Subject: Taping machine for small inductors

Hello,

We sell chip inductors in bulk, and our customers now want them on reels. We need a bowl-fed tape and reel machine that takes loose parts, measures each one and packs the good ones. We expect to build 100 a year and sell them in the middle of the market.

The first parts are 5 x 5 x 3 mm, within 0.2 each way, with a solder pad under two opposite edges. They go into embossed 12 mm tape at 8 mm pitch, pads down. Failed parts must be kept apart, and no pocket may be empty. We want 8,000 parts an hour, and one filling of loose parts should do for 2,000. Later the machine must take any EIA-481 tape from 8 to 32 mm. A setter should change over with hand tools and no rewiring.

Tape comes and goes on 178 and 330 mm reels with a 13 mm bore. The cover tape is 9.3 mm wide on a 76.2 mm core and seals at 130 to 200 °C. Sealing heat should be there five minutes after switching on.

With full reels on, the machine may take 1,450 mm of width and 600 mm of depth. It may be 1,600 mm high, so that we can see over it. The table must be level with our benches at 800 mm. One person rolls it between lines, and our lift takes 180 kg. Each place has a 220 V, 50 Hz, 10 A socket and air at 5 to 6 bar through an 8 mm tube.

Operators clear jams with tweezers. One press on Stop must halt everything that moves at the table, and fingers should be kept off hot and moving parts.

Our own sheet metal and machining shop will build it. There is no money for moulds or casting patterns, and fitters assemble with hand tools.

Regards

**Design reasoning**

**What 8,000 an hour leaves**

One part every 450 ms must be sorted, measured, placed and sealed. I set the cycle to 400 ms (150 turns a minute, 9,000 an hour) for some margin. The part is square, so its outline doesn't show which way up or round it lies. Only its pads do.

**Layout and the options weighed**

Tape runs right to left along the front of the table. Parts come from behind. The full reel hangs on an arm at the left, and the empty-tape reel sits in a recess under the table.

| Choice | Taken | Rejected | Why it loses |
|---|---|---|---|
| Empty-tape reel | under the table | second arm at the right | each 330 reel reaches 451 past the 600 table: 1,502 wide, limit 1,450 |
| Part transfer | two nozzles 40 apart, on cams | air slides | 2 x 40 mm at 300 mm/s, four 6.4 strokes, and about 20 ms of valve time for each of six moves: some 470 ms |
| | | one nozzle, two trips a part | four times the acceleration, even at 8,000 an hour 35 m/s² x 0.27 kg = 9.5 N, which uses up a 10 N return spring |
| Tape drive | left sprocket drives, right one idles | both driven | they are 77 holes apart; at the standard's 0.2 in ten pitches that is 1.5 mm, and the pins have 0.1 play |
| Sealing | two blades, pressed at each stop | heated roller | the tape stands for most of the cycle, so the roller would rest on one spot |

**Getting parts to lie right**

- The bowl is 200 across. Up to the wiper blade it holds about π x 70.8² x 23 = 360 cm³. 2,000 parts of 75 mm³, packed at 0.55, take 273 cm³.
- The wiper stands 3.5 to 4.3 over the track. A flat part (3.2 at most) passes, and one on edge (4.8 or more) is led off.
- A 2.9 ledge keeps one row. The middle of a square-lying part is at most 2.6 from the wall; a second row has its middle in the air.
- A fibre looks up through the ledge for a bright pad from end to end. An air jet blows wrong parts back.
- The bowl twists 0.2° each way on leaves that lean 20°. At their radius of 67 that lifts it 0.085 mm. At 100 Hz this is 34 m/s², over three times gravity, so the parts hop forward.
- The floor steps down 0.3 at each joint. Bowl and linear feeder together move 0.15 vertically, so a part never meets an upward step.

**Measuring between two moves**

The rear nozzle carries a part from pick nest to test nest while the front one carries the tested part to the tape. Four sprung contacts, two to a pad, allow a four-wire measurement. The test nest is 5.35 wide for a 5.2 part. A jet blows failed parts down a roofed chute into a bin.

At 150 turns a minute the traverse accelerates at 11 m/s². With 0.27 kg that is 3 N, against about 10 N from its spring. The nozzle presses the part down only over its last 0.8 mm, which is 21° of cam or 23 ms. The meter must finish in that time.

**Holding and sealing the tape**

The rear rail is fixed, because the sprocket holes keep their distance from that edge. The front rail moves by a screw on two preloaded profile rails, and the channel opens from 8.4 to 34.4. A fibre sees each sprocket hole 14 mm before the nozzle, and each index ends a taught way past its edge. Another checks every pocket before the cover goes on.

The sealing lines are 0.5 wide and 8.2 apart, so 8.7 over all under a 9.3 cover. The blades are 40 long, so each pocket is pressed five times. At 1.5 bar they press with about 45 N: 45 / (2 x 40 x 0.5) = 1.1 N/mm². This air has its own regulator. Each blade can shift 0.4 and is set down on its own rail before it is tightened, so both lines press alike. The guard in front covers the blades' screws and comes off for this.

Block, holder and blades store about 79 J/K. The cartridge gives 100 W at 230 V, so 91 W at 220 V, and 180 K takes about 155 s without losses. A 260 °C thermal fuse backs up the controller.

**A base that stays put**

A 19 mm deck plate (592 x 492, 42 kg) under the table skin carries both feeders and the overhanging arm. On a level floor the four castors carry 160 / 4 = 40 kg each on average. On an uneven floor a diagonal pair can carry nearly all of it, 80 each, which is 10 too much for a type rated 70, so all four are rated 100.

**Pieces**

| Family | Material | Process, and what it asks |
|---|---|---|
| Shells, table top, doors | steel DC01, 1.9 | laser, folding; all but the doors welded; table top and doors are open trays with lapped corners |
| Track base, wall, upright, stand, arm | aluminium 6061-T6 | milled from plate; bearing seats bored in one set-up |
| Bowl | aluminium 6061-T6 | turned, track milled on five axes, hard anodised; the rim is relieved for the cutter |
| Tape rails, feeder rail, sprockets | stainless 420 | machined, hardened; rails ground where tape or parts run |
| Cams, pusher, blades | tool steel O1 | hardened; cam flank and keyway wire-cut together |
| Feeder bases | cast iron | cut from continuously cast bar, so no pattern |
| Leaf springs | spring steel, 1.52 | laser-cut from hardened strip, edges rounded |
| Shafts, nozzles | stainless 303 | turned |
| Heater block, blade holder | brass C360 | milled |
| Test nest, insulator | PEEK | milled |
| Carrier tape rollers, reel hubs, chute | acetal | turned or milled |
| Covers, guards | mostly stainless 304 | laser, folded |
| Coil formers | PA12 | nylon powder printing, no mould |

Bought: steppers, profile rails, bearings, cylinders, valves, ejectors, sensors, feeder controllers, PLC, touch panel, LCR meter and castors.

**Order of assembly**

1. Weld and coat the cabinet; fit castors, supply spindle, electrics and air.
2. Build the track on the table, shafts with their sprockets already on.
3. Add nests, take-up arm and sealer. Aligned pairs are drilled and reamed together, then dowelled.
4. Mount linear feeder, transfer unit and bowl, in that order. Jack screws under both feeders give the 0.3 steps.
5. Fit panel, bin, meter, wiring and last the doors.

**Check against the brief**

| Target | Verdict |
|---|---|
| 8,000 an hour | to be tested: cams set for 9,000, but the meter has 23 ms, and as one part in four lies right by chance, the bowl must carry at least 4 x 8,000 x 5 mm an hour = 44 mm/s past its fibre |
| 2,000 a filling | met by calculation, 360 against 273 cm³ |
| Pads down, failed parts apart, no empty pocket | each has its sensor; error rate to be tested |
| Tape 8 to 32 | missed in part. The channel fits, but pockets must fit between the rails, which are 7.2 apart for 12 mm tape, where the standard allows 8.2. Both rails need narrower ledges, and the blades a wider gauge and lines under 0.5, to be worked out together: beside such a pocket only (9.3 - 8.2) / 2 = 0.55 of cover is left, and the seal must be tested. Tape from 16 up needs a 50 stroke, whose cam, nozzle bar, nest stand and chute are still to be designed; 32 also needs a front rail with a wider ledge |
| Changeover | missed in part: the change parts are held by screws, but the test nest's contact sockets are glued in and soldered to the meter's leads, so a new nest means new leads. Each nest needs four short leads of its own, each with a coaxial plug behind the track. The plugs may be 6 across at most, to pass the nest stand's 8 x 9 slot beside the other 2.5 leads. The parts for 8 mm tape are still to be drawn |
| Reels | met: 12.7 arbors fit the 13 bores, and a 75.5 core the cover roll's 76.2; a full 330 reel clears the cover roll's flange by 26 |
| 130 to 200 °C in five minutes | range is 120 to 220; time to be tested |
| Size | met: 1,301 of 1,450 wide with a 330 reel, 540 of 600 deep with the track wide open, 1,365 of 1,600 high |
| Table 800, rolls | height met, the top is at 800. Castor load met: on an uneven floor a castor carries up to 80 kg and is rated 100; two have brakes. Whether one person can push it is to be tested |
| 180 kg | about 160, to be weighed |
| Socket and air | socket met: 450 W / 220 V = 2 A of 10. The air inlet takes the 8 mm tube, but from a 5 bar supply the regulator can't hold the valves' 5 bar. The air use and the lowest pressure that ejectors and jets need must be worked out, and the regulator set below 5 bar to suit |
| Stop | missed in part: Stop is a red mushroom 30 across, as a flat button of 13.5 is easily missed in a hurry, and it stays in until it is turned. One contactor drops feeders, steppers, winder and valves, and the seal head lifts. But the traverse spring can turn the unpowered camshaft on to its next dwell, with up to 10 N x 30 mm = 0.3 N m. A spring-applied brake of twice that torque must hold the camshaft whenever its motor is off. Its place is still to be worked out, as the air hoses run close behind the motor. The 24 V supply must grow with it, as controls (1.8 A) and drives with valves (3.2 A) already take its full 5 A |
| Fingers off hot and moving parts | missed in part: the cams, the moving nozzles and the seal head's sides are open, and the sealer stays hot after Stop. All three need a clear hood with a switch in the stop circuit, and the seal head fixed plates at its sides. Its guard in front ends 7.6 over the track cover, as a finger would fit through 14; the head comes down 6.4, which leaves 1.2, so until the hood is there the guard's own edge can pinch a fingertip |
| No moulds or patterns | met: feeder bases are cut from bar, coil formers printed |
| Jams cleared with tweezers | missed in part: bowl, nests and three pockets before the sealer lie open, but a part can't be lifted out through the 2.5 slot in the feeder rail's cover strip, whose screws also hold the rail. The strip needs a fastening of its own that opens by hand |
| Own shop, 100 a year, hand tools | open: the buyer must say which of five-axis milling, wire cutting, hardening and nylon printing the shop has; hours for 100 are to be worked out. Fitters need keys, spanners, a hand press, drill and reamers, and for the wiring crimping pliers and a soldering iron |
| Middle price | not costed |

Other weak spots: the side door has no lock, and needs none as long as all terminals behind it are finger-safe. The room for the fibre amplifier is smaller than a five-channel bank as sold, and has to grow; the hoses beside it must then be led another way.

None of these changes is in the model that follows. Those for other tapes and parts must be drawn in before the first changeover, all the rest before release.

design.py (build123d, millimetres) builds the pieces and their assembly, and ends with product, the parts list, where each made piece names the folder of its shop programs. Its other words: bodies: what moves as one, the first standing still; joins: how the copies of a body hold; joints: a tree, each at 0 in the pose drawn; after: joints that move first; stops: copies that meet at the end of a range; loops: pins that close a linkage; couples: gears, screws, belts and cables; followers: pushed along until they touch; springs: their two ends; order: each copy with the way it comes from, and how far; show: about six seconds of the product at work; along: threaded on before the wire is fixed; carries: the load of its use; yearly: how many are made in a year; spec: the ratings, loads, sizes and flows of such a product; drives: what moves each axis; tools: tool points with their payload; harnesses: wires and cables with their ends, holds and runs, cut to length; tolerances: datums, sizes and fits that matter, by piece. Part 1 of 12:

FILE: design.py
"""Bowl-fed tape and reel machine with an LCR test, set up for 5 x 5 x 3 inductors in 12 mm carrier tape."""

import math
from functools import cache
from typing import NamedTuple

from build123d import *


RIGHT, BACK, UP = Vector(1, 0, 0), Vector(0, 1, 0), Vector(0, 0, 1)
LEFT, FRONT, DOWN = -RIGHT, -BACK, -UP


class Room(NamedTuple):
    """The box that a piece takes in the machine: from and to along x, y and z. Its lowest corner is the piece's origin."""

    x: tuple
    y: tuple
    z: tuple

    @property
    def corner(self):
        return Vector(self.x[0], self.y[0], self.z[0])

    @property
    def size(self):
        return Vector(self.x[1], self.y[1], self.z[1]) - self.corner

    @property
    def middle(self):
        return self.corner + self.size / 2

    def but(self, **spans):
        return self._replace(**spans)


class Screws:
    """Like screws of one joint. grip: from the head's seat to the tapped piece; sunk: depth of the counterbore. Joints that share a name number their copies on."""

    joints = []

    def __init__(self, name, bought, grip, places, sunk=0):
        self.name, self.bought, self.grip, self.places, self.sunk = name, bought, grip, places, sunk
        self.standard, size = bought.split()
        self.d, self.length = map(float, size[1:].split("x"))
        before = sum(len(screws.places) for screws in Screws.joints if screws.name == name)
        self.copies = [f"{name}-{before + k}" for k in range(1, len(places) + 1)]
        Screws.joints.append(self)


class Dowels(NamedTuple):
    """Parallel pins ISO 2338 m6, driven into H7 holes. places: the holes' mouths; depth: that of the holes.

    together: two pieces that are aligned, screwed tight, drilled and reamed as one, and then marked as a pair.
    """

    name: str
    d: int
    length: int
    depth: float
    places: list
    together: tuple = ()

    @property
    def copies(self):
        return [f"{self.name}-{k}" for k in range(1, len(self.places) + 1)]


class Magnet(NamedTuple):
    """An E core with its coil under an armature. leg: width of the middle leg; floor: height of its foot's seat."""

    name: str
    place: Location
    leg: float
    stack: float
    floor: float


class Plug(NamedTuple):
    """A connector of the interface board. x: from the board's middle; edge: 1 above, -1 below; nets: from pin 1 on."""

    ref: str
    x: float
    edge: int
    nets: tuple


def span(middle, width):
    return middle - width / 2, middle + width / 2


def on(point, way, turn=0):
    """A place at the point with its z along the way."""
    return Plane(point, x_dir=BACK if abs(way.X) > 0.9 else RIGHT - way * way.X, z_dir=way).location * Rot(0, 0, turn)


def lying(point, way, along):
    """A place at the point with its z along the way and its x along."""
    return Plane(point, x_dir=along, z_dir=way).location


def seats(way, xs, ys, zs):
    """Places on a grid, all facing one way."""
    xs, ys, zs = (v if isinstance(v, (tuple, list)) else [v] for v in (xs, ys, zs))
    return [on((x, y, z), way) for x in xs for y in ys for z in zs]


def packed(start, widths):
    """The middles of things that stand side by side."""
    return [start + sum(widths[:k]) + width / 2 for k, width in enumerate(widths)]


def deep(centre, y):
    """The point at depth y on an axis that runs from front to back through (x, z)."""
    return Vector(centre[0], y, centre[1])


def polar(radius, degrees):
    return radius * math.cos(math.radians(degrees)), radius * math.sin(math.radians(degrees))


# ---------------------------------------------------------------- stock and standards
THIN, MEDIUM, SHEET, STRIP, PLATE = 1.21, 1.52, 1.9, 3.04, 12.7
EDGE_BREAK = 0.2  # on cut edges that a hand meets
PITCH = {3: 0.5, 4: 0.7, 5: 0.8, 6: 1, 8: 1.25, 10: 1.5}
CLEARANCE = {3: 3.4, 4: 4.5, 5: 5.5, 6: 6.6, 8: 9}
CLINCH = {3: (4.2, 6.3, 1.5), 4: (5.4, 7.9, 2)}  # self-clinching nuts: shank, body, height
CAP_HEAD = {3: 5.5, 4: 7, 5: 8.5, 6: 10, 8: 13}
G_EIGHTH = 9.73, 0.907  # pipe thread G1/8: diameter, pitch
BEARINGS = {"624": (4, 6.9, 13, 5), "688": (8, 10.6, 16, 5), "698": (8, 11.5, 19, 6), "608": (8, 12.5, 22, 7), "F6800": (10, 12.9, 19, 5),
            "F6900": (10, 13.8, 22, 6), "one-way": (8, 12.5, 22, 9)}  # bore, inner ring, outside, width
BEARING_FLANGES = {"F6800": (21, 1), "F6900": (25, 1.5)}
GUIDES = {9: dict(wide=9, high=6.5, floor=3, pitch=20, top=10, gap=2, across=20, along=39.9, holes=(16, 15), length=95),
          12: dict(wide=12, high=8, floor=3.5, pitch=25, top=13, gap=3, across=27, along=34.7, holes=(15, 20), length=70)}  # miniature profile rails
PRESS, SHAFT_SEAT, TIGHT_SEAT = 0.01, 0.004, 0.008  # interference of dowels and the one-way bearing's outer ring; of inner rings on k5 seats; on m5 seats
RING_SLIP, RING_FLOAT = 0.01, 0.1  # a ball bearing has one tight ring, by which it is pressed; the other slides on its seat, with end play
BUSH_PRESS = {7: 0.03, 10: 0.03, 14: 0.036}  # s7 bushes in H7 holes
POST_D, POST_L, PULL_SPRING_D = 4, 16, 6  # spring posts and the tension springs between them
HOOK = POST_D / 2 + 0.15  # from the middle of a post to the coils
PILLAR_L = 40
WIDE_WASHER = 6.4, 17, 3  # DIN 7349 M6

# ---------------------------------------------------------------- data sheets of bought units
STEPPER_S = 56.4  # side of the square flange
STEPPER_L = 56  # body length behind the flange's face
STEPPER_P = 47.14  # pitch of the four screw holes
STEPPER_HOLE = 5.1  # screw hole
STEPPER_DEEP = 5  # depth of the screw hole
STEPPER_PILOT = 38.1  # centring boss's diameter
STEPPER_PH = 1.6  # centring boss's height
STEPPER_D = 8  # shaft diameter
STEPPER_SL = 21  # shaft's length from the flange's face
STEPPER_FLAT = 7.5  # from the flat to the shaft's far side
STEPPER_CL = 15  # length of the flat from the shaft's end
STEPPER_FRONT = 5  # front end cap's thickness
STEPPER_REAR = 14  # rear end cap's thickness
STEPPER_CH = 4  # chamfer of the four corners
STEPPER_HEAD = 4.8  # room cut in the corners for screw heads, radius
STEPPER_WIRE = 1.5  # lead's outer diameter

CARTRIDGE_D = 6.5  # rod diameter, made 0.02 to 0.06 under
CARTRIDGE_L = 40  # rod length
CARTRIDGE_WIRE = 1.6  # lead diameter over its glass fibre sleeve
CARTRIDGE_LEAD = 5  # stiff root of its leads, which run unbroken to the terminal

MAINS_W = 31  # overall width
MAINS_H = 36  # overall height
MAINS_T = 3  # flange thickness
MAINS_CUT_W = 27.5  # cut-out width
MAINS_CUT_H = 32  # cut-out height
MAINS_CUT_R = 2  # largest corner radius of the cut-out
MAINS_PANEL = 2  # panel thickness
MAINS_INLET_Y = 5  # middle of the inlet above the middle of the cut-out
MAINS_FUSE_Y = -10.2  # middle of the fuse drawer
MAINS_BEHIND = 24  # depth of the body behind the panel's outside
MAINS_TAB = 6.3  # tab width, 0.8 thick
MAINS_TAB_L = 8  # tab length

# Rail devices: width along the rail, height across it, depth from the back, height of the front, depth of the shoulders.
BREAKER_W, BREAKER_H, BREAKER_D, BREAKER_NOSE, BREAKER_SH = 35.6, 85, 73.5, 45, 49.5
CONTACTOR_W, CONTACTOR_H, CONTACTOR_D, CONTACTOR_NOSE, CONTACTOR_SH = 45, 58, 78, 35, 56
PSU_W, PSU_H, PSU_D, PSU_NOSE, PSU_SH = 40, 125, 118, 110, 105
RELAY_W, RELAY_H, RELAY_D, RELAY_NOSE, RELAY_SH = 6.2, 90, 81, 60, 55

TERMINAL_W, TERMINAL_H, TERMINAL_D = 6.2, 90, 50  # three-level terminal: along the rail, across it, from its back
TERMINAL_LEVELS = {"L": 40, "N": 30, "PE": 20}  # depth of the wire entries; the earth level clamps the rail
BRIDGE_ROWS, BRIDGE_DEEP = {"L": -8, "N": 8}, 12

PLC_W = 130  # width
PLC_H = 100  # height
PLC_D = 75  # depth in all
PLC_BEHIND = 5  # how far the housing reaches behind the rail's front face
PLC_RAIL = 35  # rail width
PLC_TERMINALS = 25  # in each row

SSR_L = 60  # length
SSR_W = 45  # width
SSR_H = 23  # height
SSR_BASE = 3  # metal base's thickness
SSR_PITCH = 47.6  # between the two mounting holes
SSR_HOLE = 4.5  # mounting hole, and slot at the other end
SSR_TY = 12.7  # terminals, from the middle line
SSR_M1 = 4  # mains terminal screws, M
SSR_M2 = 3  # control terminal screws, M
SSR_COVER = 1  # thickness of the clip-on finger cover

# ---------------------------------------------------------------- cabinet
WIDTH, DEPTH, TABLE_W, TABLE_Z, SIDE_Z = 850, 500, 600, 800, 610
RECESS_W, RECESS_D, RECESS_SEAM = 545, 170, 53
BASE_PAN = Room((0, WIDTH), (0, DEPTH), (83, 115))
TABLE_TOP = Room((0, TABLE_W), (0, DEPTH), (760, TABLE_Z))
WALL_Z = (BASE_PAN.z[1], TABLE_TOP.z[0])
DECK = Room((4, TABLE_W - 4), (4, DEPTH - 4), (TABLE_Z - SHEET - 19.05, TABLE_Z - SHEET))  # carries both feeders and the overhang
EYE_BOLT_HOLES = seats(UP, span(DECK.middle.X, 540), DECK.middle.Y, DECK.z[1])  # M10, for lifting the plate
FRONT_SHELL = Room((RECESS_W, WIDTH), (0, DEPTH), WALL_Z)
REAR_SHELL = Room((0, WIDTH - SHEET), (RECESS_D, DEPTH), WALL_Z)
PARTITION = Room((TABLE_W - SHEET, TABLE_W), (SHEET, DEPTH - SHEET), WALL_Z)
RECESS_WALL = Room((2 * SHEET, RECESS_W + SHEET), (RECESS_D + SHEET, RECESS_D + 2 * SHEET), (WALL_Z[0], DECK.z[0]))
SIDE_TOP = Room((TABLE_W, WIDTH), (0, DEPTH), (SIDE_Z - SHEET, SIDE_Z))
OVER_SIDE = SIDE_TOP.but(z=(SIDE_TOP.z[0], TABLE_Z))
SIDE_TOP_HOLES = seats(UP, (644, 824), 56, SIDE_Z)
BASE_RAIL_Z = (WALL_Z[0] - SHEET - 25.4, WALL_Z[0] - SHEET)  # box tube 50.8 x 25.4 x 3
CASTOR_X, CASTOR_Y, CASTOR_Z = (39, WIDTH - 39), (39, DEPTH - 39), BASE_RAIL_Z[0] - 7.94
BASE_RAILS = [Room((4, WIDTH - 4), span(y, 50.8), BASE_RAIL_Z) for y in CASTOR_Y]
CASTOR_WHEEL, CASTOR_TRAIL, CASTOR_TURNS = 50, 15, (190, 90, -90, 90)
CASTORS = [place * Rot(0, 0, turn) for place, turn in zip(seats(UP, CASTOR_X, CASTOR_Y, CASTOR_Z), CASTOR_TURNS)]
CASTOR_AXLE = on((CASTOR_TRAIL, 0, CASTOR_WHEEL / 2 - CASTOR_Z), BACK)
CASTOR_KINDS = {"Castor": CASTORS[::2], "Braked castor": CASTORS[1::2]}
BRAKE_PIVOT, BRAKE_SWING = on((11, 0, -20), BACK), 30.3  # on the rear castors
TAPE_SLOT = Room((406, 463), (44, 81), (DECK.z[0], TABLE_Z))
TABLE_GROMMETS = [on((x, y, TABLE_Z), UP) for x, y in ((100, 225), (130, 290), (545, 440), (38, 300), (172, 252))]
LEAD_GROMMET = on((TABLE_W, 32, 626), RIGHT)
METER_GROMMETS = CORD_GROMMET, HANDLER_GROMMET = [on((TABLE_W, 425, 725), RIGHT), on((TABLE_W, 405, 680), RIGHT)]
PARTITION_GROMMETS = AIR_GROMMET, FEEDER_GROMMET, MAINS_GROMMET, VALVE_GROMMET = [on((TABLE_W, y, z), RIGHT) for y, z in ((290, 570), (390, 380), (237, 512), (237, 165))]
HOSE_WINDOW = Room(PARTITION.x, (400, 470), (150, 260))

DOOR_GAP, DOOR_DEPTH, DOOR_PIVOT = 2, 18, 9
SIDE_DOOR = Room((605, 790), (0, DOOR_DEPTH), (124, 546))
REAR_DOOR = Room((47, 588), (DEPTH - DOOR_DEPTH, DEPTH), (142, 728))
SIDE_PIVOT, REAR_PIVOT = (SIDE_DOOR.x[1] - DOOR_PIVOT, DOOR_PIVOT), (REAR_DOOR.x[0] + DOOR_PIVOT, DEPTH - DOOR_PIVOT)
DOOR_SWING, REAR_SWING = 102, 95
DOOR_PIN_L = 5  # the shoulder leaves washer and door 1.1 of end room before the coat
DOOR_PINS = [on((*pivot, z), way) for pivot, door in ((SIDE_PIVOT, SIDE_DOOR), (REAR_PIVOT, REAR_DOOR)) for z, way in ((door.z[0] - DOOR_GAP, UP), (door.z[1] + DOOR_GAP, DOWN))]
DOOR_LUGS = [pin * Rot(0, 0, turn) for pin, turn in zip(DOOR_PINS, (0, 180, 180, 0))]
DOOR_LATCH = Room((TABLE_W, TABLE_W + 18), (22, 62), (320, 350))
DOOR_SWITCH = Room((PARTITION.x[0] - 28, PARTITION.x[0]), (438, 478), (620, 650))
POST_SECTION = (38.1, 25.4, 2)  # box tubes under the deck plate: in both left corners, and beside the supply spindle
FRAME_POSTS = [Room((x, x + POST_SECTION[0]), (y, y + POST_SECTION[1]), RECESS_WALL.z)
               for x, y in ((SHEET, DEPTH - SHEET - POST_SECTION[1]), (SHEET, RECESS_WALL.y[1]), (66, RECESS_WALL.y[1]))]
JAMB_FACE, JAMB_LAP, DOOR_SEAL = REAR_DOOR.y[0] - 2, 4.5, (6, 3)  # the rear door's edges squeeze a foam strip by a third
DOOR_SILL = Room((70, PARTITION.x[0]), (JAMB_FACE - SHEET, DEPTH - SHEET), (REAR_DOOR.z[0] - 7, REAR_DOOR.z[0] + JAMB_LAP))
DOOR_SILLS = [Pos(DOOR_SILL.middle.X, 0, REAR_DOOR.middle.Z) * Rot(0, turn, 0) * Pos(0, JAMB_FACE, DOOR_SILL.z[1] - REAR_DOOR.middle.Z) for turn in (0, 180)]
DOOR_JAMB = Room((REAR_DOOR.x[1] - JAMB_LAP, PARTITION.x[0]), (JAMB_FACE - SHEET, JAMB_FACE), span(REAR_DOOR.middle.Z, REAR_DOOR.size.Z - 2 * JAMB_LAP))
HINGE_SEAL = lying((FRAME_POSTS[0].x[1], JAMB_FACE + 2, REAR_DOOR.middle.Z), RIGHT, UP)
STAY_Z, STAY_W = REAR_DOOR.z[0] + SHEET + 5.5, 16
STAY_PINS = [Pos(200, DEPTH - 10, STAY_Z), Pos(260, 462, STAY_Z)]  # on the door, on the floor
STAY = lying(STAY_PINS[0].position + UP * 0.2, UP, STAY_PINS[1].position - STAY_PINS[0].position)
STAY_REACH = [round(((Pos(REAR_PIVOT) * Rot(0, 0, turn) * Pos(REAR_PIVOT).inverse() * STAY_PINS[0]).position - STAY_PINS[1].position).length, 1) for turn in (0, REAR_SWING)]
LOCK, LOCK_D, LOCK_REACH = (564, 435), 19, 32
FAN, OUTLET_FILTER, FAN_CUT = (170, 250), (440, 620), 124
MAINS_INLET, ISOLATOR, AIR_INLET, AIR_VALVE = (680, 200), (680, 500), (770, 200), (770, 320)  # in the back
ISOLATOR_HOLES = 36
AIR_VALVE_PORTS = seats(FRONT, AIR_VALVE[0], DEPTH - 40, span(AIR_VALVE[1], 22))
ISOLATOR_SCREWS = Screws("Isolator screw", "ISO7380 M4x12", 5 + SHEET, seats(BACK, span(ISOLATOR[0], ISOLATOR_HOLES), DEPTH + 5, span(ISOLATOR[1], ISOLATOR_HOLES)))
LATCH_SCREWS = Screws("Latch screw", "ISO4762 M3x25", 18, seats(RIGHT, DOOR_LATCH.x[1], (32, 52), DOOR_LATCH.middle.Z))
DOOR_SWITCH_SCREWS = Screws("Door switch screw", "ISO4762 M4x35", 28, seats(LEFT, DOOR_SWITCH.x[0], (448, 468), DOOR_SWITCH.middle.Z))

# ---------------------------------------------------------------- electrical plate and air set
MOUNTING_PLATE = Room((170, 580), (195, 195 + SHEET), (150, 722))
PLATE_FACE = MOUNTING_PLATE.y[1]
PLATE_SCREWS = Screws("Plate screw", "ISO4762 M6x12", SHEET, seats(BACK, (180, 536), PLATE_FACE, (190, 684)))
DIN_X, DIN_Z, DIN_FACE = (222, 472), (610, 425), PLATE_FACE + 7.5  # top-hat rail 35 x 7.5, EN 60715
DUCT_X, DUCT_Z, DUCT_W, DUCT_H, DUCT_WALL, DUCT_SLOT, DUCT_PITCH = (215, 545), (708, 512, 338, 165), 25, 60, 1.5, 8, 12.5
DUCTS, DUCT_L, DUCT_END = seats(BACK, sum(DUCT_X) / 2, PLATE_FACE, DUCT_Z), DUCT_X[1] - DUCT_X[0], 40
DUCT_MOUTH, DUCT_GROOVE, DUCT_BARB = span(-DUCT_L / 2, 3 * DUCT_PITCH), (DUCT_H - 7, DUCT_H - 5), 0.4
RISER_X, RISER_L, RISER_ENTRY = DUCT_X[0] - DUCT_W / 2, DUCT_Z[0] - DUCT_Z[-1] + DUCT_W, 68  # the lid leaves the top open for the cables from the table
RISER = lying((RISER_X, PLATE_FACE, (DUCT_Z[0] + DUCT_Z[-1]) / 2), BACK, UP)
DIN_SCREWS = Screws("Rail and duct screw", "ISO7380 M4x6", 1, seats(BACK, (DIN_X[0] + 8, DIN_X[1] - 8), PLATE_FACE + 1, DIN_Z))
DUCT_SCREWS = Screws("Rail and duct screw", "ISO7380 M4x6", DUCT_WALL,
                     [duct * Pos(k * (length / 2 - DUCT_END), 0, DUCT_WALL) for duct, length in zip([*DUCTS, RISER], [*4 * [DUCT_L], RISER_L]) for k in (-1, 0, 1)])
END_STOP_W, DIN_BACK = 8, DIN_FACE - 5.5
CIRCUITS = ["winder", "switched", "bowl", "linear feeder", "heater", "controller", "fan", "supply", "meter", "breaker"]  # one terminal each; the first four lie behind the contactor
MAINS_ROW = seats(BACK, packed(240, [END_STOP_W, PSU_W, RELAY_W, CONTACTOR_W, *len(CIRCUITS) * [TERMINAL_W], BREAKER_W, END_STOP_W]), DIN_BACK, DIN_Z[0])
CONTROL_ROW = seats(BACK, packed(290, [END_STOP_W, PLC_W, END_STOP_W]), DIN_BACK, DIN_Z[1])
POWER_SUPPLY, RELAY, CONTACTOR, *TERMINALS, BREAKER = MAINS_ROW[1:-1]
BRIDGED = {"Long bridge": ("L", "controller", 5), "Short bridge": ("L", "switched", 3),
           "Long neutral bridge": ("N", "heater", 6), "Short neutral bridge": ("N", "winder", 4)}  # level, first terminal, poles
BRIDGES = {poles: TERMINALS[CIRCUITS.index(start)] * Pos((poles - 1) * TERMINAL_W / 2, BRIDGE_ROWS[level], TERMINAL_D) for level, start, poles in BRIDGED.values()}
PLC = CONTROL_ROW[1] * Pos(0, 0, DIN_FACE - DIN_BACK)
DRIVER_X, LOWER_ROW_Z, DRIVER_SIZE = (242, 292), 252, (34, 102, 76)
DRIVERS = seats(BACK, DRIVER_X, PLATE_FACE, LOWER_ROW_Z)
DRIVER_SCREWS = Screws("Cabinet unit screw", "ISO4762 M4x8", 3, seats(BACK, DRIVER_X, PLATE_FACE + 3, span(LOWER_ROW_Z, 112)))
HEATER_RELAY = (511, DIN_Z[1])
HEATER_RELAY_SCREWS = Screws("Cabinet unit screw", "ISO4762 M4x8", 3, seats(BACK, HEATER_RELAY[0], PLATE_FACE + 3, span(HEATER_RELAY[1], SSR_PITCH)))
BOARD_SIZE, BOARD_HOLES, BOARD_LIFT = (200, 100, 1.6), (93, 60), 10
BOARD = on((425, PLATE_FACE + BOARD_LIFT, LOWER_ROW_Z), BACK)
BOARD_PILLARS = [BOARD * hole * Pos(0, 0, -BOARD_LIFT) for hole in GridLocations(*BOARD_HOLES, 3, 2)]
BOARD_SCREWS = Screws("Sheet screw", "ISO7380 M3x6", BOARD_SIZE[2], [place * Pos(0, 0, BOARD_LIFT + BOARD_SIZE[2]) for place in BOARD_PILLARS])
PLC_INPUTS = "RUN", "DOOR", "MODE", "HOT", "COVER", "SEAL_UP", "HOME", "VACUUM1", "VACUUM2", "TAPE", "PASS", "END", "CARRIER", "PART", "POCKET", "QUEUE", "HOLE", "AIR"
PLC_OUTPUTS = "WIND", "SUCK1", "BLOW1", "SUCK2", "BLOW2", "SEAL", "REJECT", "SEPARATE", "JETS", "FEED1", "FEED2", "MEASURE"
PLUGS = {name: Plug(f"J{k}", x, edge, nets) for k, (name, x, edge, nets) in enumerate([
    ("supply", -88, 1, ("+24V_IN", "0V")),
    ("coils", -66, 1, ("READY", "RUN", "0V", "+24V", "WIND_COIL", "+24V_DRIVES")),
    ("panel", -39, 1, ("+24V", "0V", "RS485_A", "RS485_B", "READY", "RUN", "DOOR", "MODE")),
    ("PLC supply", -14, 1, ("+24V", "0V", "RS485_A", "RS485_B")),
    ("heat", 0, 1, ("+24V_SENSE", "HOT")),
    ("PLC outputs", 24, 1, PLC_OUTPUTS),
    ("PLC inputs 1", 55, 1, PLC_INPUTS[:9]),
    ("PLC inputs 2", 83, 1, PLC_INPUTS[9:]),
    ("cover", -90, -1, ("+24V_SENSE", "0V", "COVER")),
    ("seal", -79, -1, ("+24V_SENSE", "SEAL_UP")),
    ("home", -68, -1, ("+24V_SENSE", "0V", "HOME")),
    ("ejector 1", -53, -1, ("+24V_SENSE", "0V", "VACUUM1", "SUCK1_COIL", "BLOW1_COIL")),
    ("ejector 2", -36, -1, ("+24V_SENSE", "0V", "VACUUM2", "SUCK2_COIL", "BLOW2_COIL")),
    ("tape", -21, -1, ("+24V_SENSE", "0V", "TAPE")),
    ("valves", -4.8, -1, ("+24V_VALVES", "SEAL1_COIL", "SEAL2_COIL", "REJECT_COIL", "SEPARATE_COIL", "JETS_COIL", "SORT_COIL")),
    ("feeder 1", 10, -1, ("ENABLE1", "COMMON1")),
    ("feeder 2", 20, -1, ("ENABLE2", "COMMON2")),
    ("meter", 34, -1, ("+24V_SENSE", "0V", "TRIGGER", "METER_PASS", "METER_END")),
    ("door", 48, -1, ("+24V_SENSE", "DOOR")),
    ("carrier", 58, -1, ("+24V_SENSE", "0V", "CARRIER")),
    ("fibres", 74.5, -1, ("+24V_SENSE", "0V", "PART", "POCKET", "QUEUE", "SORT", "HOLE")),
    ("air", 91, -1, ("+24V_SENSE", "0V", "AIR"))], 1)}
FEEDER_CONTROLLERS = [Room((TABLE_W, TABLE_W + 58), (80, 190), (z, z + 120)) for z in (405, 245)]
CONTROLLER_TERMINALS = {name: (on((FEEDER_CONTROLLERS[0].size.X, y, z), RIGHT), ways) for name, y, z, ways in (("mains", 55, 95, 3), ("coil", 90, 60, 2), ("enable", 55, 20, 2))}
CONTROLLER_SCREWS = Screws("Cabinet unit screw", "ISO4762 M4x8", 2, seats(RIGHT, TABLE_W + 2, 135, [z for room in FEEDER_CONTROLLERS for z in span(room.middle.Z, 136)]))
VALVE_MANIFOLD = Room((TABLE_W, TABLE_W + 40), (230, 369), (400, 460))
VALVE_COUNT, VALVE_PITCH = 6, 19
VALVE_PORTS = [seats(UP, (TABLE_W + 14, TABLE_W + 29), VALVE_MANIFOLD.middle.Y + VALVE_PITCH * (k - (VALVE_COUNT - 1) / 2), VALVE_MANIFOLD.z[1]) for k in range(VALVE_COUNT)]
AIR_SOURCES = [*VALVE_PORTS[0], *VALVE_PORTS[1], VALVE_PORTS[3][1], VALVE_PORTS[4][1], *seats(BACK, VALVE_MANIFOLD.middle.X, VALVE_MANIFOLD.y[1], (438, 452)), VALVE_PORTS[2][1],
               on((VALVE_MANIFOLD.x[1] - 8, VALVE_MANIFOLD.y[1], 445), BACK), VALVE_PORTS[5][1]]  # the three at the back are taps of the supply gallery
SEAL_SUPPLY = seats(FRONT, span(TABLE_W + 22, 14), VALVE_MANIFOLD.y[0], 408)  # a tap of the gallery, and the seal valves' own inlet
EXHAUSTS = seats(DOWN, VALVE_MANIFOLD.middle.X, span(VALVE_MANIFOLD.middle.Y, 40), VALVE_MANIFOLD.z[0])
MANIFOLD_SCREWS = Screws("Manifold screw", "ISO4762 M4x45", VALVE_MANIFOLD.size.X,
                         seats(RIGHT, VALVE_MANIFOLD.x[1], span(VALVE_MANIFOLD.middle.Y, VALVE_MANIFOLD.size.Y - 12), VALVE_MANIFOLD.middle.Z))
REGULATOR = Vector(TABLE_W + 30, 290, 290)
SEAL_REGULATOR = Vector(TABLE_W + 22, 58, 385)  # right behind the side door; 1.5 bar gives the blades 45 N
SEAL_REGULATOR_PORTS = seats(BACK, span(SEAL_REGULATOR.X, 14), SEAL_REGULATOR.Y + 13, SEAL_REGULATOR.Z)
REGULATOR_SCREWS = Screws("Cabinet unit screw", "ISO4762 M4x8", 2,
                          seats(RIGHT, TABLE_W + 2, span(REGULATOR.Y, 56), REGULATOR.Z + 24) + seats(RIGHT, TABLE_W + 2, SEAL_REGULATOR.Y, span(SEAL_REGULATOR.Z, 44)))
CLINCH_NUTS = {d: [place * on((0, 0, -screws.grip - SHEET), DOWN) for screws in groups for place in screws.places]
               for d, groups in ((3, [LATCH_SCREWS]), (4, [DOOR_SWITCH_SCREWS, CONTROLLER_SCREWS, MANIFOLD_SCREWS, REGULATOR_SCREWS]))}
EARTH_STUDS = MAIN_EARTH, HINGE_EARTH, DOOR_EARTH = [on((x, DEPTH, z), FRONT) for x, z in ((725, 270), (140, 745), (140, 610))]
SIDE_STUDS = SIDE_TOP_EARTH, SIDE_DOOR_EARTH = [on((735, 130, SIDE_Z), DOWN), on((735, 11, SIDE_DOOR.z[1]), DOWN)]
LUG_T, EARTH_NUT_H = 0.8, 4.7  # the ring lugs lie between the two nuts of each stud

# ---------------------------------------------------------------- tape (EIA-481, 12 mm) and track
# The track takes tape of 8 to 32, with pockets up to 5 narrower than the tape. Changed with tape and part: blade holder with its two blade screws, guide shoe, cover core and rollers,
# tape lip, pusher, tips, nests, feeder rail and bowl. From 16 tape on also nest stand, chute, nozzle bar and traverse cam, for a stroke of 50 that keeps the nests behind the rail.
TAPE_W, TAPE_PITCH, TAPE_EDGE, TAPE_Z, TAPE_PLAY = 12, 4, 78, 937, 0.2
HOLE_LINE = TAPE_EDGE - 1.75
POCKET_LINE = HOLE_LINE - 5.5
PART, PART_H, PART_W = 5, 3, 5.6  # a square part with round corners and a pad along each of two lower edges, and its channel
PART_TOLERANCE = 0.2  # each way
TRACK_FEET = [Room((2, 42), (4, 106), (TABLE_Z, 822)), Room((342, 382), (4, 106), (TABLE_Z, 822))]
TRACK_BASE = Room((15, 369), (17, 96), (822, 834))
TRACK_WALL = Room((-6, TRACK_BASE.x[1]), (96, 106), (822, 928))
WALL_FRONT, WALL_BACK = TRACK_WALL.y
SPROCKET_PINS, SPROCKET_D, SPROCKET_Y = 50, 63.4, 62  # 4 mm pitch in the middle of the tape
SPROCKET_X, SPROCKET_Z = span(192, 77 * TAPE_PITCH), TAPE_Z - SPROCKET_D / 2  # a whole number of holes apart, so that both are in mesh
SPROCKETS = [(x, SPROCKET_Z) for x in SPROCKET_X]
# Only the left sprocket drives. The tape turns the right one, which keeps it in line, so errors of its pitch do not add up between them
SPROCKET_PIN_D, SPROCKET_PIN_TIP, SPROCKET_PIN_Z = 1.4, 0.6, (0.45, 1.2)  # round pins for holes of 1.5: straight through the tape, then tapered
BEARING_SPRING = 8.1, 10.5, 1  # a leg's bearing is pressed into the leg and slides on the shaft; a wave washer behind it holds the shaft against the wall's bearing
TRACK_LEGS = [Room(span(x, 46), (5, TRACK_BASE.y[0]), (822, 935)) for x in SPROCKET_X]
LEG_TIES = [Room(span(x, 36), TRACK_BASE.y, (856, 868)) for x in SPROCKET_X]
LEG_SCREW_X = [x for middle in SPROCKET_X for x in span(middle, 24)]
RAIL_Z = (TRACK_WALL.z[1], TAPE_Z + 0.6)
LIP_Z = (RAIL_Z[1], RAIL_Z[1] + THIN)
FIXED_RAIL = Room((66, TRACK_BASE.x[1]), (74.5, WALL_BACK), RAIL_Z)
FRONT_RAIL = Room((66, 319), (50, 67.3), RAIL_Z)
TAPE_LIP = Room((66, 330), (71.2, WALL_BACK), LIP_Z)
HOOD, HOOD_R = Room((332, 367), (30, 100), (RAIL_Z[0], 942.5)), SPROCKET_D / 2 + 0.6  # holds the tape on the infeed sprocket's pins
HOOD_SLOT = HOOD.but(x=span(SPROCKET_X[1], 20), y=span(HOLE_LINE, 2.8))
RAIL_CARRIER = Room((73, 287), (50, 62), (835, RAIL_Z[0]))
TRACK_COVER = Room((64, 321), (RAIL_CARRIER.y[0] - PILLAR_L - THIN, 66.6), (869, LIP_Z[1]))
WIDTH_RANGE = (8 - TAPE_W, 34 - TAPE_W)
WIDTH_TURNS = [360 * end / PITCH[8] for end in WIDTH_RANGE]
WIDTH_SCREW, WIDTH_LOCK_H = (180, 846), 4  # a lock nut against the carrier takes up the thread's play and holds the setting; it is run back to the head for a change
WIDTH_SCREW_L = WALL_FRONT - RAIL_CARRIER.y[0] + WIDTH_RANGE[1] + WIDTH_LOCK_H  # from the wall to the head
WIDTH_LOCK = on(deep(WIDTH_SCREW, RAIL_CARRIER.y[0]), FRONT)
WIDTH_GUIDE_X, WIDTH_GUIDE_L = span(WIDTH_SCREW[0], 190), 75  # two preloaded profile rails
WIDTH_GROOVE, WIDTH_GROOVE_ROOM = 0.5, 0.3  # each rail is pushed against its groove's left flank, which keeps them parallel; the room is at the right
WIDTH_RAILS = [on((x, TRACK_BASE.middle.Y, TRACK_BASE.z[1] - WIDTH_GROOVE), UP, 90) for x in WIDTH_GUIDE_X]
FOOT_SOLE_T, FOOT_POST_Y = 9, (RAIL_CARRIER.y[1], RAIL_CARRIER.y[1] + 8)
WIDTH_CARRIAGES = [rail * Pos(sum(FOOT_POST_Y) / 2 - TRACK_BASE.middle.Y, 0, 0) for rail in WIDTH_RAILS]  # right under the front blade
CARRIER_FEET = [Room(span(rail.position.X, 24), (RAIL_CARRIER.y[0], WALL_FRONT + WIDTH_RANGE[0]), (rail.position.Z + GUIDES[9]["top"], 882)) for rail in WIDTH_RAILS]
COVER_PILLARS = seats(FRONT, span(TRACK_COVER.middle.X, 192), RAIL_CARRIER.y[0], 919)
COVER_CHANNEL = (66, 75.6)  # between block and shoe, for the cover tape of 9.3
GUIDE_BLOCK = Room((149, 171), (45, COVER_CHANNEL[0]), (LIP_Z[1], 960))
GUIDE_SHOE = Room(GUIDE_BLOCK.x, (COVER_CHANNEL[0], COVER_CHANNEL[1] + 2), (LIP_Z[1] + 0.4, 957))
POCKET_BRACKET = Room((172, 182), (64, 113), (LIP_Z[1], 972))  # sixteen pockets on from the nozzle
POCKET_SLOT = Room(span(POCKET_BRACKET.middle.X, CLEARANCE[4]), (95, 110.7), POCKET_BRACKET.z)  # brings the fibre over the pockets of any tape: 2 back for 8, 8.7 forward for 32
# The index's reference: a fibre just before the nozzle sees the bright rail through each sprocket hole, and every index ends a taught way past a hole's edge.
# After each start the tape creeps on to a hole at which the tape sensor, two pockets on from the nozzle, has a pocket's floor over it and not the web.
HOLE_BRACKET = Room((315, 327), (72, 98), (LIP_Z[1], 947))
HOLE_FIBRE = on((319, HOLE_LINE, HOLE_BRACKET.z[1]), UP)
TAPE_SENSOR = Room((278, 296), (RAIL_CARRIER.y[1], RAIL_CARRIER.y[1] + 11), (884, 908))
TAPE_LEAD, TAPE_LEAD_D = (172, 865), 2.8  # where its lead passes carrier and wall
WAVE_WASHER_GAP = 0.6
POCKET_FIBRE = on((POCKET_BRACKET.middle.X, POCKET_LINE, POCKET_BRACKET.z[1]), UP)
INDEX_MOTOR, IDLER, IDLER_RANGE = (128, 856), (87, 869.5), (863, 874)
IDLER_SLEEVE, IDLER_TONGUE_D, IDLER_TONGUE_L = on(deep(IDLER, WALL_FRONT), FRONT), 11, 4
IDLER_SLOT = Room(span(IDLER[0], 9), TRACK_WALL.y, (IDLER_RANGE[0] - 6, IDLER_RANGE[1] + 6))  # the key in its screw slides the idler from behind the wall
PULLEY_TEETH, PULLEY_D, PULLEY_Y, BELT_Y = 30, 18.6, 95, (80.5, 86.5)  # 2 mm round-tooth belt
HAND_KNOB_Y = 4.5
LEVER, LEVER_BELLY = Room((0, 71), (88, 95.7), (941.2, 951.2)), 939
LEVER_PIVOT, LEVER_LIFT, PRESSURE_ROLLER_D = (56, 946), 9.4, 15
PRESSURE_ROLLER = (SPROCKET_X[0], TAPE_Z + PRESSURE_ROLLER_D / 2)
LEVER_POSTS = [on((5, WALL_FRONT, 860), FRONT), on((5, LEVER.y[0], LEVER_PIVOT[1]), FRONT)]
LEVER_SPRING = [Vector(post.position.X, 84.5, post.position.Z) for post in LEVER_POSTS]
FOOT_SCREWS = Screws("Track foot screw", "ISO4762 M5x25", 14 + SHEET, seats(UP, (10, 374), (22, 88), TABLE_Z + 14), 8)
TRACK_BASE_SCREWS = Screws("Socket screw M5x16", "ISO4762 M5x16", 6, seats(UP, (32, 352), (40, 70), 828), 6)
WALL_SCREWS = Screws("Socket screw M4x16", "ISO4762 M4x16", 5.5, seats(BACK, (70, 170, 250, 320), WALL_FRONT + 5.5, 828), 4.5)
TIE_SCREWS = Screws("Socket screw M4x16", "ISO4762 M4x16", 5.5, seats(BACK, LEG_SCREW_X, WALL_FRONT + 5.5, 862), 4.5)
LEG_SCREWS = Screws("Socket screw M4x16", "ISO4762 M4x16", 8, seats(FRONT, LEG_SCREW_X, 9, (828, 862)), 4)
FIXED_RAIL_SCREWS = Screws("Socket screw M4x12", "ISO4762 M4x12", 5, seats(UP, (80, 160, 240, 360), 101, RAIL_Z[0] + 5), 4.6)
FRONT_RAIL_SCREWS = Screws("Socket screw M4x12", "ISO4762 M4x12", 5, seats(UP, (84, 180, 268), 56, RAIL_Z[0] + 5), 4.6)
LIP_SCREWS = Screws("Sheet screw", "ISO7380 M3x6", THIN, seats(UP, (85, 150, 220, 275), 90, LIP_Z[1]))
HOOD_SCREWS = Screws("Hood screw", "ISO7380 M3x12", HOOD.z[1] - RAIL_Z[1], seats(UP, span(HOOD.middle.X, 22), 88, HOOD.z[1]))
TRACK_COVER_SCREWS = Screws("Guard screw", "ISO7380 M4x8", THIN, [place * Pos(0, 0, PILLAR_L + THIN) for place in COVER_PILLARS])
GUIDE_BLOCK_SCREWS = Screws("Socket screw M4x25", "ISO4762 M4x25", 955.6 - RAIL_Z[1], seats(UP, 160, 55, 955.6), 4.4)
GUIDE_SHOE_SCREWS = Screws("Socket screw M3x20", "ISO4762 M3x20", 13.5, seats(FRONT, span(160, 13), 52.5, 951), 7.5)
POCKET_BRACKET_SCREWS = Screws("Socket screw M4x12", "ISO4762 M4x12", 6 + THIN, seats(UP, POCKET_BRACKET.middle.X, 99.5, LIP_Z[1] + 6))
HOLE_BRACKET_SCREWS = Screws("Socket screw M3x16", "ISO4762 M3x16", HOLE_BRACKET.size.Z + THIN, seats(UP, HOLE_BRACKET.middle.X, (85, 93), HOLE_BRACKET.z[1]))
INDEX_MOTOR_SCREWS = Screws("Socket screw M4x12", "ISO4762 M4x12", STEPPER_FRONT, seats(BACK, span(INDEX_MOTOR[0], STEPPER_P), WALL_BACK + STEPPER_FRONT, span(INDEX_MOTOR[1], STEPPER_P)))
IDLER_SCREWS = Screws("Socket screw M6x16", "ISO4762 M6x16", WIDE_WASHER[2] + TRACK_WALL.size.Y - IDLER_TONGUE_L, [on(deep(IDLER, WALL_BACK + WIDE_WASHER[2]), BACK)])
SPROCKET_SET_SCREWS = Screws("Set screw", "ISO4026 M4x6", 0, seats(UP, SPROCKET_X, SPROCKET_Y + 6, SPROCKET_Z + 10.5))
PULLEY_SET_SCREWS = Screws("Short set screw", "ISO4026 M4x4", 0,
                           seats(UP, SPROCKET_X[0], PULLEY_Y - 3.5, SPROCKET_Z + 8.5) + seats(UP, INDEX_MOTOR[0], PULLEY_Y - 3.5, INDEX_MOTOR[1] + 7.5))
WIDTH_RAIL_SCREWS = Screws("Socket screw M3x8", "ISO4762 M3x8", 3, [rail * Pos(x, 0, 3) for rail in WIDTH_RAILS for x in (-30, -10, 10, 30)])
WIDTH_CARRIAGE_SCREWS = Screws("Socket screw M3x8", "ISO4762 M3x8", 5,
                               [carriage * Pos(x, y, 15) for carriage in WIDTH_CARRIAGES for x in span(0, 16) for y in span(0, 15)], FOOT_SOLE_T - 5)
CARRIER_SCREWS = Screws("Socket screw M4x16", "ISO4762 M4x16", FOOT_POST_Y[1] - FOOT_POST_Y[0], seats(BACK, WIDTH_GUIDE_X, FOOT_POST_Y[1], (860, 876)))
KNOB_SET_SCREWS = Screws("Knob set screw", "ISO4026 M4x10", 0, seats(DOWN, SPROCKET_X[0], HAND_KNOB_Y - 10.5, SPROCKET_Z - 13.5))
COLLAR_SET_SCREWS = Screws("Short set screw", "ISO4026 M4x4", 0, seats(UP, WIDTH_SCREW[0], WALL_BACK + WAVE_WASHER_GAP + 4, WIDTH_SCREW[1] + 7))
TAPE_SENSOR_SCREWS = Screws("Socket screw M3x20", "ISO4762 M3x20", TAPE_SENSOR.size.Y, seats(BACK, 282, TAPE_SENSOR.y[1], span(TAPE_SENSOR.middle.Z, 15)))

# ---------------------------------------------------------------- reel holders (EIA-481 reels, bore 13)
ARBOR_D, HUB_D, HUB_BOSS, HUB_L, HUB_SCREW = 12.7, 88, 36, 24, 18
DRIVE_PIN_D, DRIVE_PIN_Z = 1.5, (-2.5, 7.5)  # it enters a keyway of the reel
DRIVE_PIN, DRIVE_PIN_ROOM = (Pos(polar(8.9, turn)) for turn in (46, 226))
FELT_D, FELT_T, BRAKE_SPRING_L = 30, 2, 8  # friction brakes and clutch
SUPPLY, SUPPLY_TIP, SUPPLY_HUB_Y = (136, 398), 0, 140
SUPPLY_HOUSING_Y = (RECESS_WALL.y[1], RECESS_WALL.y[1] + 40)
SUPPLY_SCREWS = Screws("Supply housing screw", "ISO7380 M5x10", SHEET, seats(FRONT, span(SUPPLY[0], 32), RECESS_WALL.y[0], span(SUPPLY[1], 32)))
GUIDE_BAR = Room(span(501, 19.05), (RECESS_WALL.y[0] - 19.05, RECESS_WALL.y[0]), (518, 775))
GUIDE_ROLLERS, GUIDE_PIN_L = [(GUIDE_BAR.middle.X, z) for z in (530, 573)], 108  # the widest tape passes behind the link
GUIDE_LINK_Y = GUIDE_BAR.y[0] - GUIDE_PIN_L
GUIDE_BAR_SCREWS = Screws("Socket screw M5x12", "ISO4762 M5x12", SHEET, seats(BACK, GUIDE_BAR.middle.X, RECESS_WALL.y[1], (595, 715)))
GUIDE_LINK_SCREWS = Screws("Guide link screw", "ISO7380 M4x10", STRIP, [on(deep(centre, GUIDE_LINK_Y - STRIP), FRONT) for centre in GUIDE_ROLLERS])
RUN_OUT_SENSOR = (473, 654)
RUN_OUT_FACE = on(deep(RUN_OUT_SENSOR, RECESS_WALL.y[0] - 34), FRONT)
TAKE_UP, TAKE_UP_TIP, TAKE_UP_HUB_Y = (-286, 915), -5, 81
ARM = Room((-310, 13), (WALL_BACK, WALL_BACK + 16), (835, 939))
ARM_Z, ARM_SLOTS, ARM_SLOT, ARM_ROLLER = span(TAKE_UP[1], 48), (-196, -80), (98, 17), (-48, 898)
ARM_SPARE_X, ARM_TOP_HOLES = -30, seats(UP, (-36, -30), ARM.y[0] + 4.5, ARM_Z[1])  # a second seat for the roller, and two holes for a guide
CLUTCH_Y = ARM.y[1] + 0.5
CLUTCH_PULLEY_Y = (CLUTCH_Y + STRIP + FELT_T, CLUTCH_Y + STRIP + FELT_T + 8)
ROUND_BELT_Y, ROUND_BELT_D, CLUTCH_PULLEY_D, WINDER_PULLEY_D = sum(CLUTCH_PULLEY_Y) / 2, 4, 34, 24
BELT_SHIELD = Room((-262, -2), (ARM.y[1], ARM.y[1] + THIN), span(TAKE_UP[1], 44))  # closes the arm's slots
BELT_COVER = Room((ARM.x[0], ARM.x[1]), (ARM.y[1], BELT_SHIELD.y[1] + PILLAR_L + THIN), ARM_Z)
BELT_PILLARS = seats(BACK, (-138, -18), BELT_SHIELD.y[1], TAKE_UP[1])
WINDER, WINDER_OFFSET, WINDER_HOLES = (44, TAKE_UP[1]), 10, 49.5  # output shaft of the 60 mm gear motor
WINDER_BRACKET = Room(span(WINDER[0], 60), (WALL_BACK, 146), (836, 935))
CAPACITOR = Room(span(WINDER[0], 36), (WINDER_BRACKET.y[1], WINDER_BRACKET.y[1] + 13), (815, 838))
PULLEY_GUARD = Room((WINDER_BRACKET.x[0], WINDER_BRACKET.x[1] + THIN), (WALL_BACK + 1, WINDER_BRACKET.y[1] + 2), (850, WINDER_BRACKET.z[1] + 4))
PULLEY_GUARD_SCREWS = Screws("Sheet screw", "ISO7380 M3x6", THIN, seats(RIGHT, PULLEY_GUARD.x[1], WINDER_BRACKET.y[1] - 3, (896, 920)))
ARM_SCREWS = Screws("Socket screw M5x20", "ISO4762 M5x20", 10.5, seats(BACK, 4, WALL_BACK + 10.5, (845, 880, 918)), 5.5)
BELT_COVER_SCREWS = Screws("Guard screw", "ISO7380 M4x8", THIN, [place * Pos(0, 0, PILLAR_L + THIN) for place in BELT_PILLARS])
WINDER_BRACKET_SCREWS = Screws("Winder bracket screw", "ISO4762 M5x40", 32, seats(BACK, span(WINDER[0], 32), WALL_BACK + 32, 846), 8)
WINDER_SCREWS = Screws("Socket screw M4x12", "ISO4762 M4x12", 6, seats(FRONT, span(WINDER[0], WINDER_HOLES), WINDER_BRACKET.y[1] - 6, span(WINDER[1] - WINDER_OFFSET, WINDER_HOLES)))
CAPACITOR_SCREWS = Screws("Socket screw M4x12", "ISO4762 M4x12", 3, seats(BACK, WINDER[0], CAPACITOR.y[0] + 3, 845))
WINDER_SET_SCREWS = Screws("Winder set screw", "ISO4026 M4x5", 0, seats(UP, WINDER[0], ROUND_BELT_Y - 8, WINDER[1] + 8.5))
REEL_HUBS = [on(deep(SUPPLY, SUPPLY_HUB_Y), BACK, -98), on(deep(SUPPLY, SUPPLY_HUB_Y), FRONT, 186),
             on(deep(TAKE_UP, TAKE_UP_HUB_Y), FRONT, -6), on(deep(TAKE_UP, TAKE_UP_HUB_Y), BACK, 94)]
HUB_KNOBS = [hub * on((ARBOR_D / 2, 0, HUB_SCREW), RIGHT) for hub in REEL_HUBS[:3]]
HUB_SET_SCREWS = Screws("Hub set screw", "ISO4026 M5x10", 0, [REEL_HUBS[3] * on((ARBOR_D / 2 + 10, 0, HUB_SCREW), RIGHT)])

# ---------------------------------------------------------------- sealer and cover tape
UPRIGHT = Room((88, 163), (WALL_BACK, WALL_BACK + 16), (888, 1165))
SEAL_X, SEAL_Y, SEAL_GAUGE, SEAL_LINE, SEAL_STROKE = 115, 70.8, 8.2, 0.5, 6.4  # two lines on a cover tape of 9.3; the rails end the stroke before the cylinder does
SEAL_RAIL = on((SEAL_X, WALL_BACK, 977), FRONT, 90)
SEAL_CARRIAGE = SEAL_RAIL * Pos(-2.5, 0, 0)
SEAL_RAM = Room(span(SEAL_X, 40), (45, WALL_BACK - GUIDES[12]["top"]), (957, 1002))  # its guard stands before the front blade of the widest tape
INSULATOR = Room(SEAL_RAM.x, span(SEAL_Y, 22), (978, 988))
HEATER_BLOCK, HOLDER_FLANGE = INSULATOR.but(z=(958, 978)), 4
BLADE_HOLDER = Room(SEAL_RAM.x, (HEATER_BLOCK.y[0] - HOLDER_FLANGE, HEATER_BLOCK.y[1]), (946.5, 976))  # its tongue sets the blades' gauge
BLADE_T, BLADE_Z, BLADE_SCREW_Z = 2, (TAPE_Z + SEAL_STROKE, 955), 950.5

BLADE_FLOAT = 0.4  # each blade is let down on its own rail before the screws are tightened
TONGUE_Y = span(SEAL_Y, SEAL_GAUGE + SEAL_LINE - 2 * BLADE_T)
CARTRIDGE, THERMOCOUPLE = on((SEAL_RAM.x[0], SEAL_Y, 963), LEFT), on((SEAL_RAM.x[0], SEAL_Y + 6.5, 972), LEFT)
THERMAL_FUSE, THERMAL_FUSE_D, THERMAL_FUSE_L = on((SEAL_RAM.x[0], SEAL_Y + 6.9, 962), LEFT), 4.2, 20  # set in ceramic cement
LEAD_ARM, LEAD_TIE = Room((60, SEAL_RAM.x[0]), (SEAL_Y - 3, 95), (957, 982)), 66  # the leads are tied to it, and flex only in the loop beyond
HEAT_GUARD = Room(SEAL_RAM.x, (SEAL_RAM.y[0] - THIN, SEAL_RAM.y[0]), (LIP_Z[1] + SEAL_STROKE + 1.2, SEAL_RAM.z[1]))  # clears the track cover by 1.2 when the head is down
CYLINDER_SIDE, CYLINDER_HOLES, CYLINDER_Z, ROD_JOINT_L = 29, 18, (1025, 1083), 12
CYLINDER_PORTS = [on((SEAL_X, SEAL_Y - CYLINDER_SIDE / 2, CYLINDER_Z[0] + 8 + 14 * k), FRONT, 180) for k in range(4)]
ELBOW_MOUTH = on((17.5, 0, 10), RIGHT)
CYLINDER_BRACKET = Room(span(SEAL_X, 50), (55, WALL_BACK), (CYLINDER_Z[1], 1123))
BRACKET_SHELF = CYLINDER_BRACKET.but(x=span(SEAL_X, 31), z=(CYLINDER_Z[1], 1096))
SEAL_POSTS = [on((room.x[0], 88, room.z[1] - 6.5), LEFT) for room in (BRACKET_SHELF, SEAL_RAM)]
SEAL_SPRING = [Vector(88, post.position.Y, post.position.Z) for post in SEAL_POSTS]  # holds the hot blades off the tape when the air fails
FIBRE_POST, FIBRE_POST_L = on((UPRIGHT.x[1], UPRIGHT.middle.Y, 1084), RIGHT), 18
COVER_REEL, COVER_DISC_D, COVER_DISC_T, COVER_CORE_Y = (-69, 1123), 218, 2, span(SEAL_Y, 9)  # the discs spring onto a roll of 9.3 and turn with it
COVER_THREAD, COVER_THREAD_L, COVER_CAP_T, COVER_STUD_SUNK = 8, 32, 9, 1  # the cap is a hand nut on a stud, which a key runs in or out of the spindle for rolls of 5.3 to 25.5
COVER_FLANGE_Y, COVER_STUD_Y = COVER_CORE_Y[1] + COVER_DISC_T, COVER_CORE_Y[0] - COVER_DISC_T - COVER_CAP_T + COVER_STUD_SUNK
COVER_STUDS = Screws("Cover stud", "ISO4026 M8x45", COVER_FLANGE_Y - COVER_STUD_Y, [on(deep(COVER_REEL, COVER_STUD_Y), FRONT)])
COVER_ARM = Room((COVER_REEL[0] - 16, 100), (UPRIGHT.y[1], UPRIGHT.y[1] + 10), (COVER_REEL[1] - 16, UPRIGHT.z[1]))
DANCER, DANCER_T, DANCER_W, DANCER_L, DANCER_SWING = on((104, WALL_BACK, 1135), FRONT, 35), 6, 12, 51, 44.3  # down to the cylinder bracket it gives three pockets of tape
DANCER_STOPS = Screws("Dancer stop", "ISO4762 M4x8", 0, [DANCER * Pos(23, 9.5)])
SPARE_SEATS, SPARE_POST = seats(FRONT, (135, 149), WALL_BACK, 1138), on((141, WALL_BACK, 1109), FRONT)  # for other rollers and a spring post
DANCER_POSTS = [on((92.5, WALL_BACK, 1160), FRONT), DANCER * Pos(15, 2, DANCER_T)]
DANCER_SPRING = [Vector(post.position.X, 95.5, post.position.Z) for post in DANCER_POSTS]
DANCER_SENSOR = DANCER * Pos(36, 2, -0.1)  # 0.4 from the steel lever
ROLLER_PILLAR = on((73, COVER_ARM.y[0], 1146), FRONT)
ROLLER_PIN_L = 45
COVER_ROLLERS = [ROLLER_PILLAR * Pos(0, 0, 16), DANCER * Pos(DANCER_L, 0, DANCER_T), on((157, WALL_BACK, 1098), FRONT), on((156, WALL_BACK, 1047), FRONT)]
HEATER_BOX = Room((5, UPRIGHT.x[0]), (WALL_BACK, WALL_BACK + 70), (959, 1112))
LID_DEPTH, LID_INSET = 14, MEDIUM
HEATER_LID = Room(span(HEATER_BOX.middle.X, HEATER_BOX.size.X - 2 * LID_INSET), (HEATER_BOX.y[1] - LID_DEPTH, HEATER_BOX.y[1]),
                  span(HEATER_BOX.middle.Z, HEATER_BOX.size.Z - 2 * LID_INSET - 0.6))
THERMOSTAT, THERMOSTAT_CUT = on((46, WALL_BACK, 1008), FRONT), 45  # cut-out to IEC 61554
HOSE_GROMMET, HEATER_GROMMET = on((72, WALL_BACK, 1071), FRONT), on((38, WALL_BACK, 974), FRONT)
LID_GROMMET, LID_HOLE, LID_PASSAGE = on((66, HEATER_BOX.y[1], 1071), BACK), 16, 11  # the four hoses fill it, so that no finger passes
HEATER_TERMINAL = Room((24, 47), (WALL_BACK + MEDIUM, WALL_BACK + MEDIUM + 16), (1045, 1073))
GLANDS, GLAND_BORE = seats(RIGHT, HEATER_BOX.x[1], WALL_BACK + 37, (1095, 1050, 973)), 5.8
BOX_EARTH = on((HEATER_BOX.x[0], WALL_BACK + 34, 1090), RIGHT)
REED_SWITCH, REED_LEAD = Room((CYLINDER_SIDE / 2, CYLINDER_SIDE / 2 + 4), (-10, -4), (30, 54)), (134, 1040)
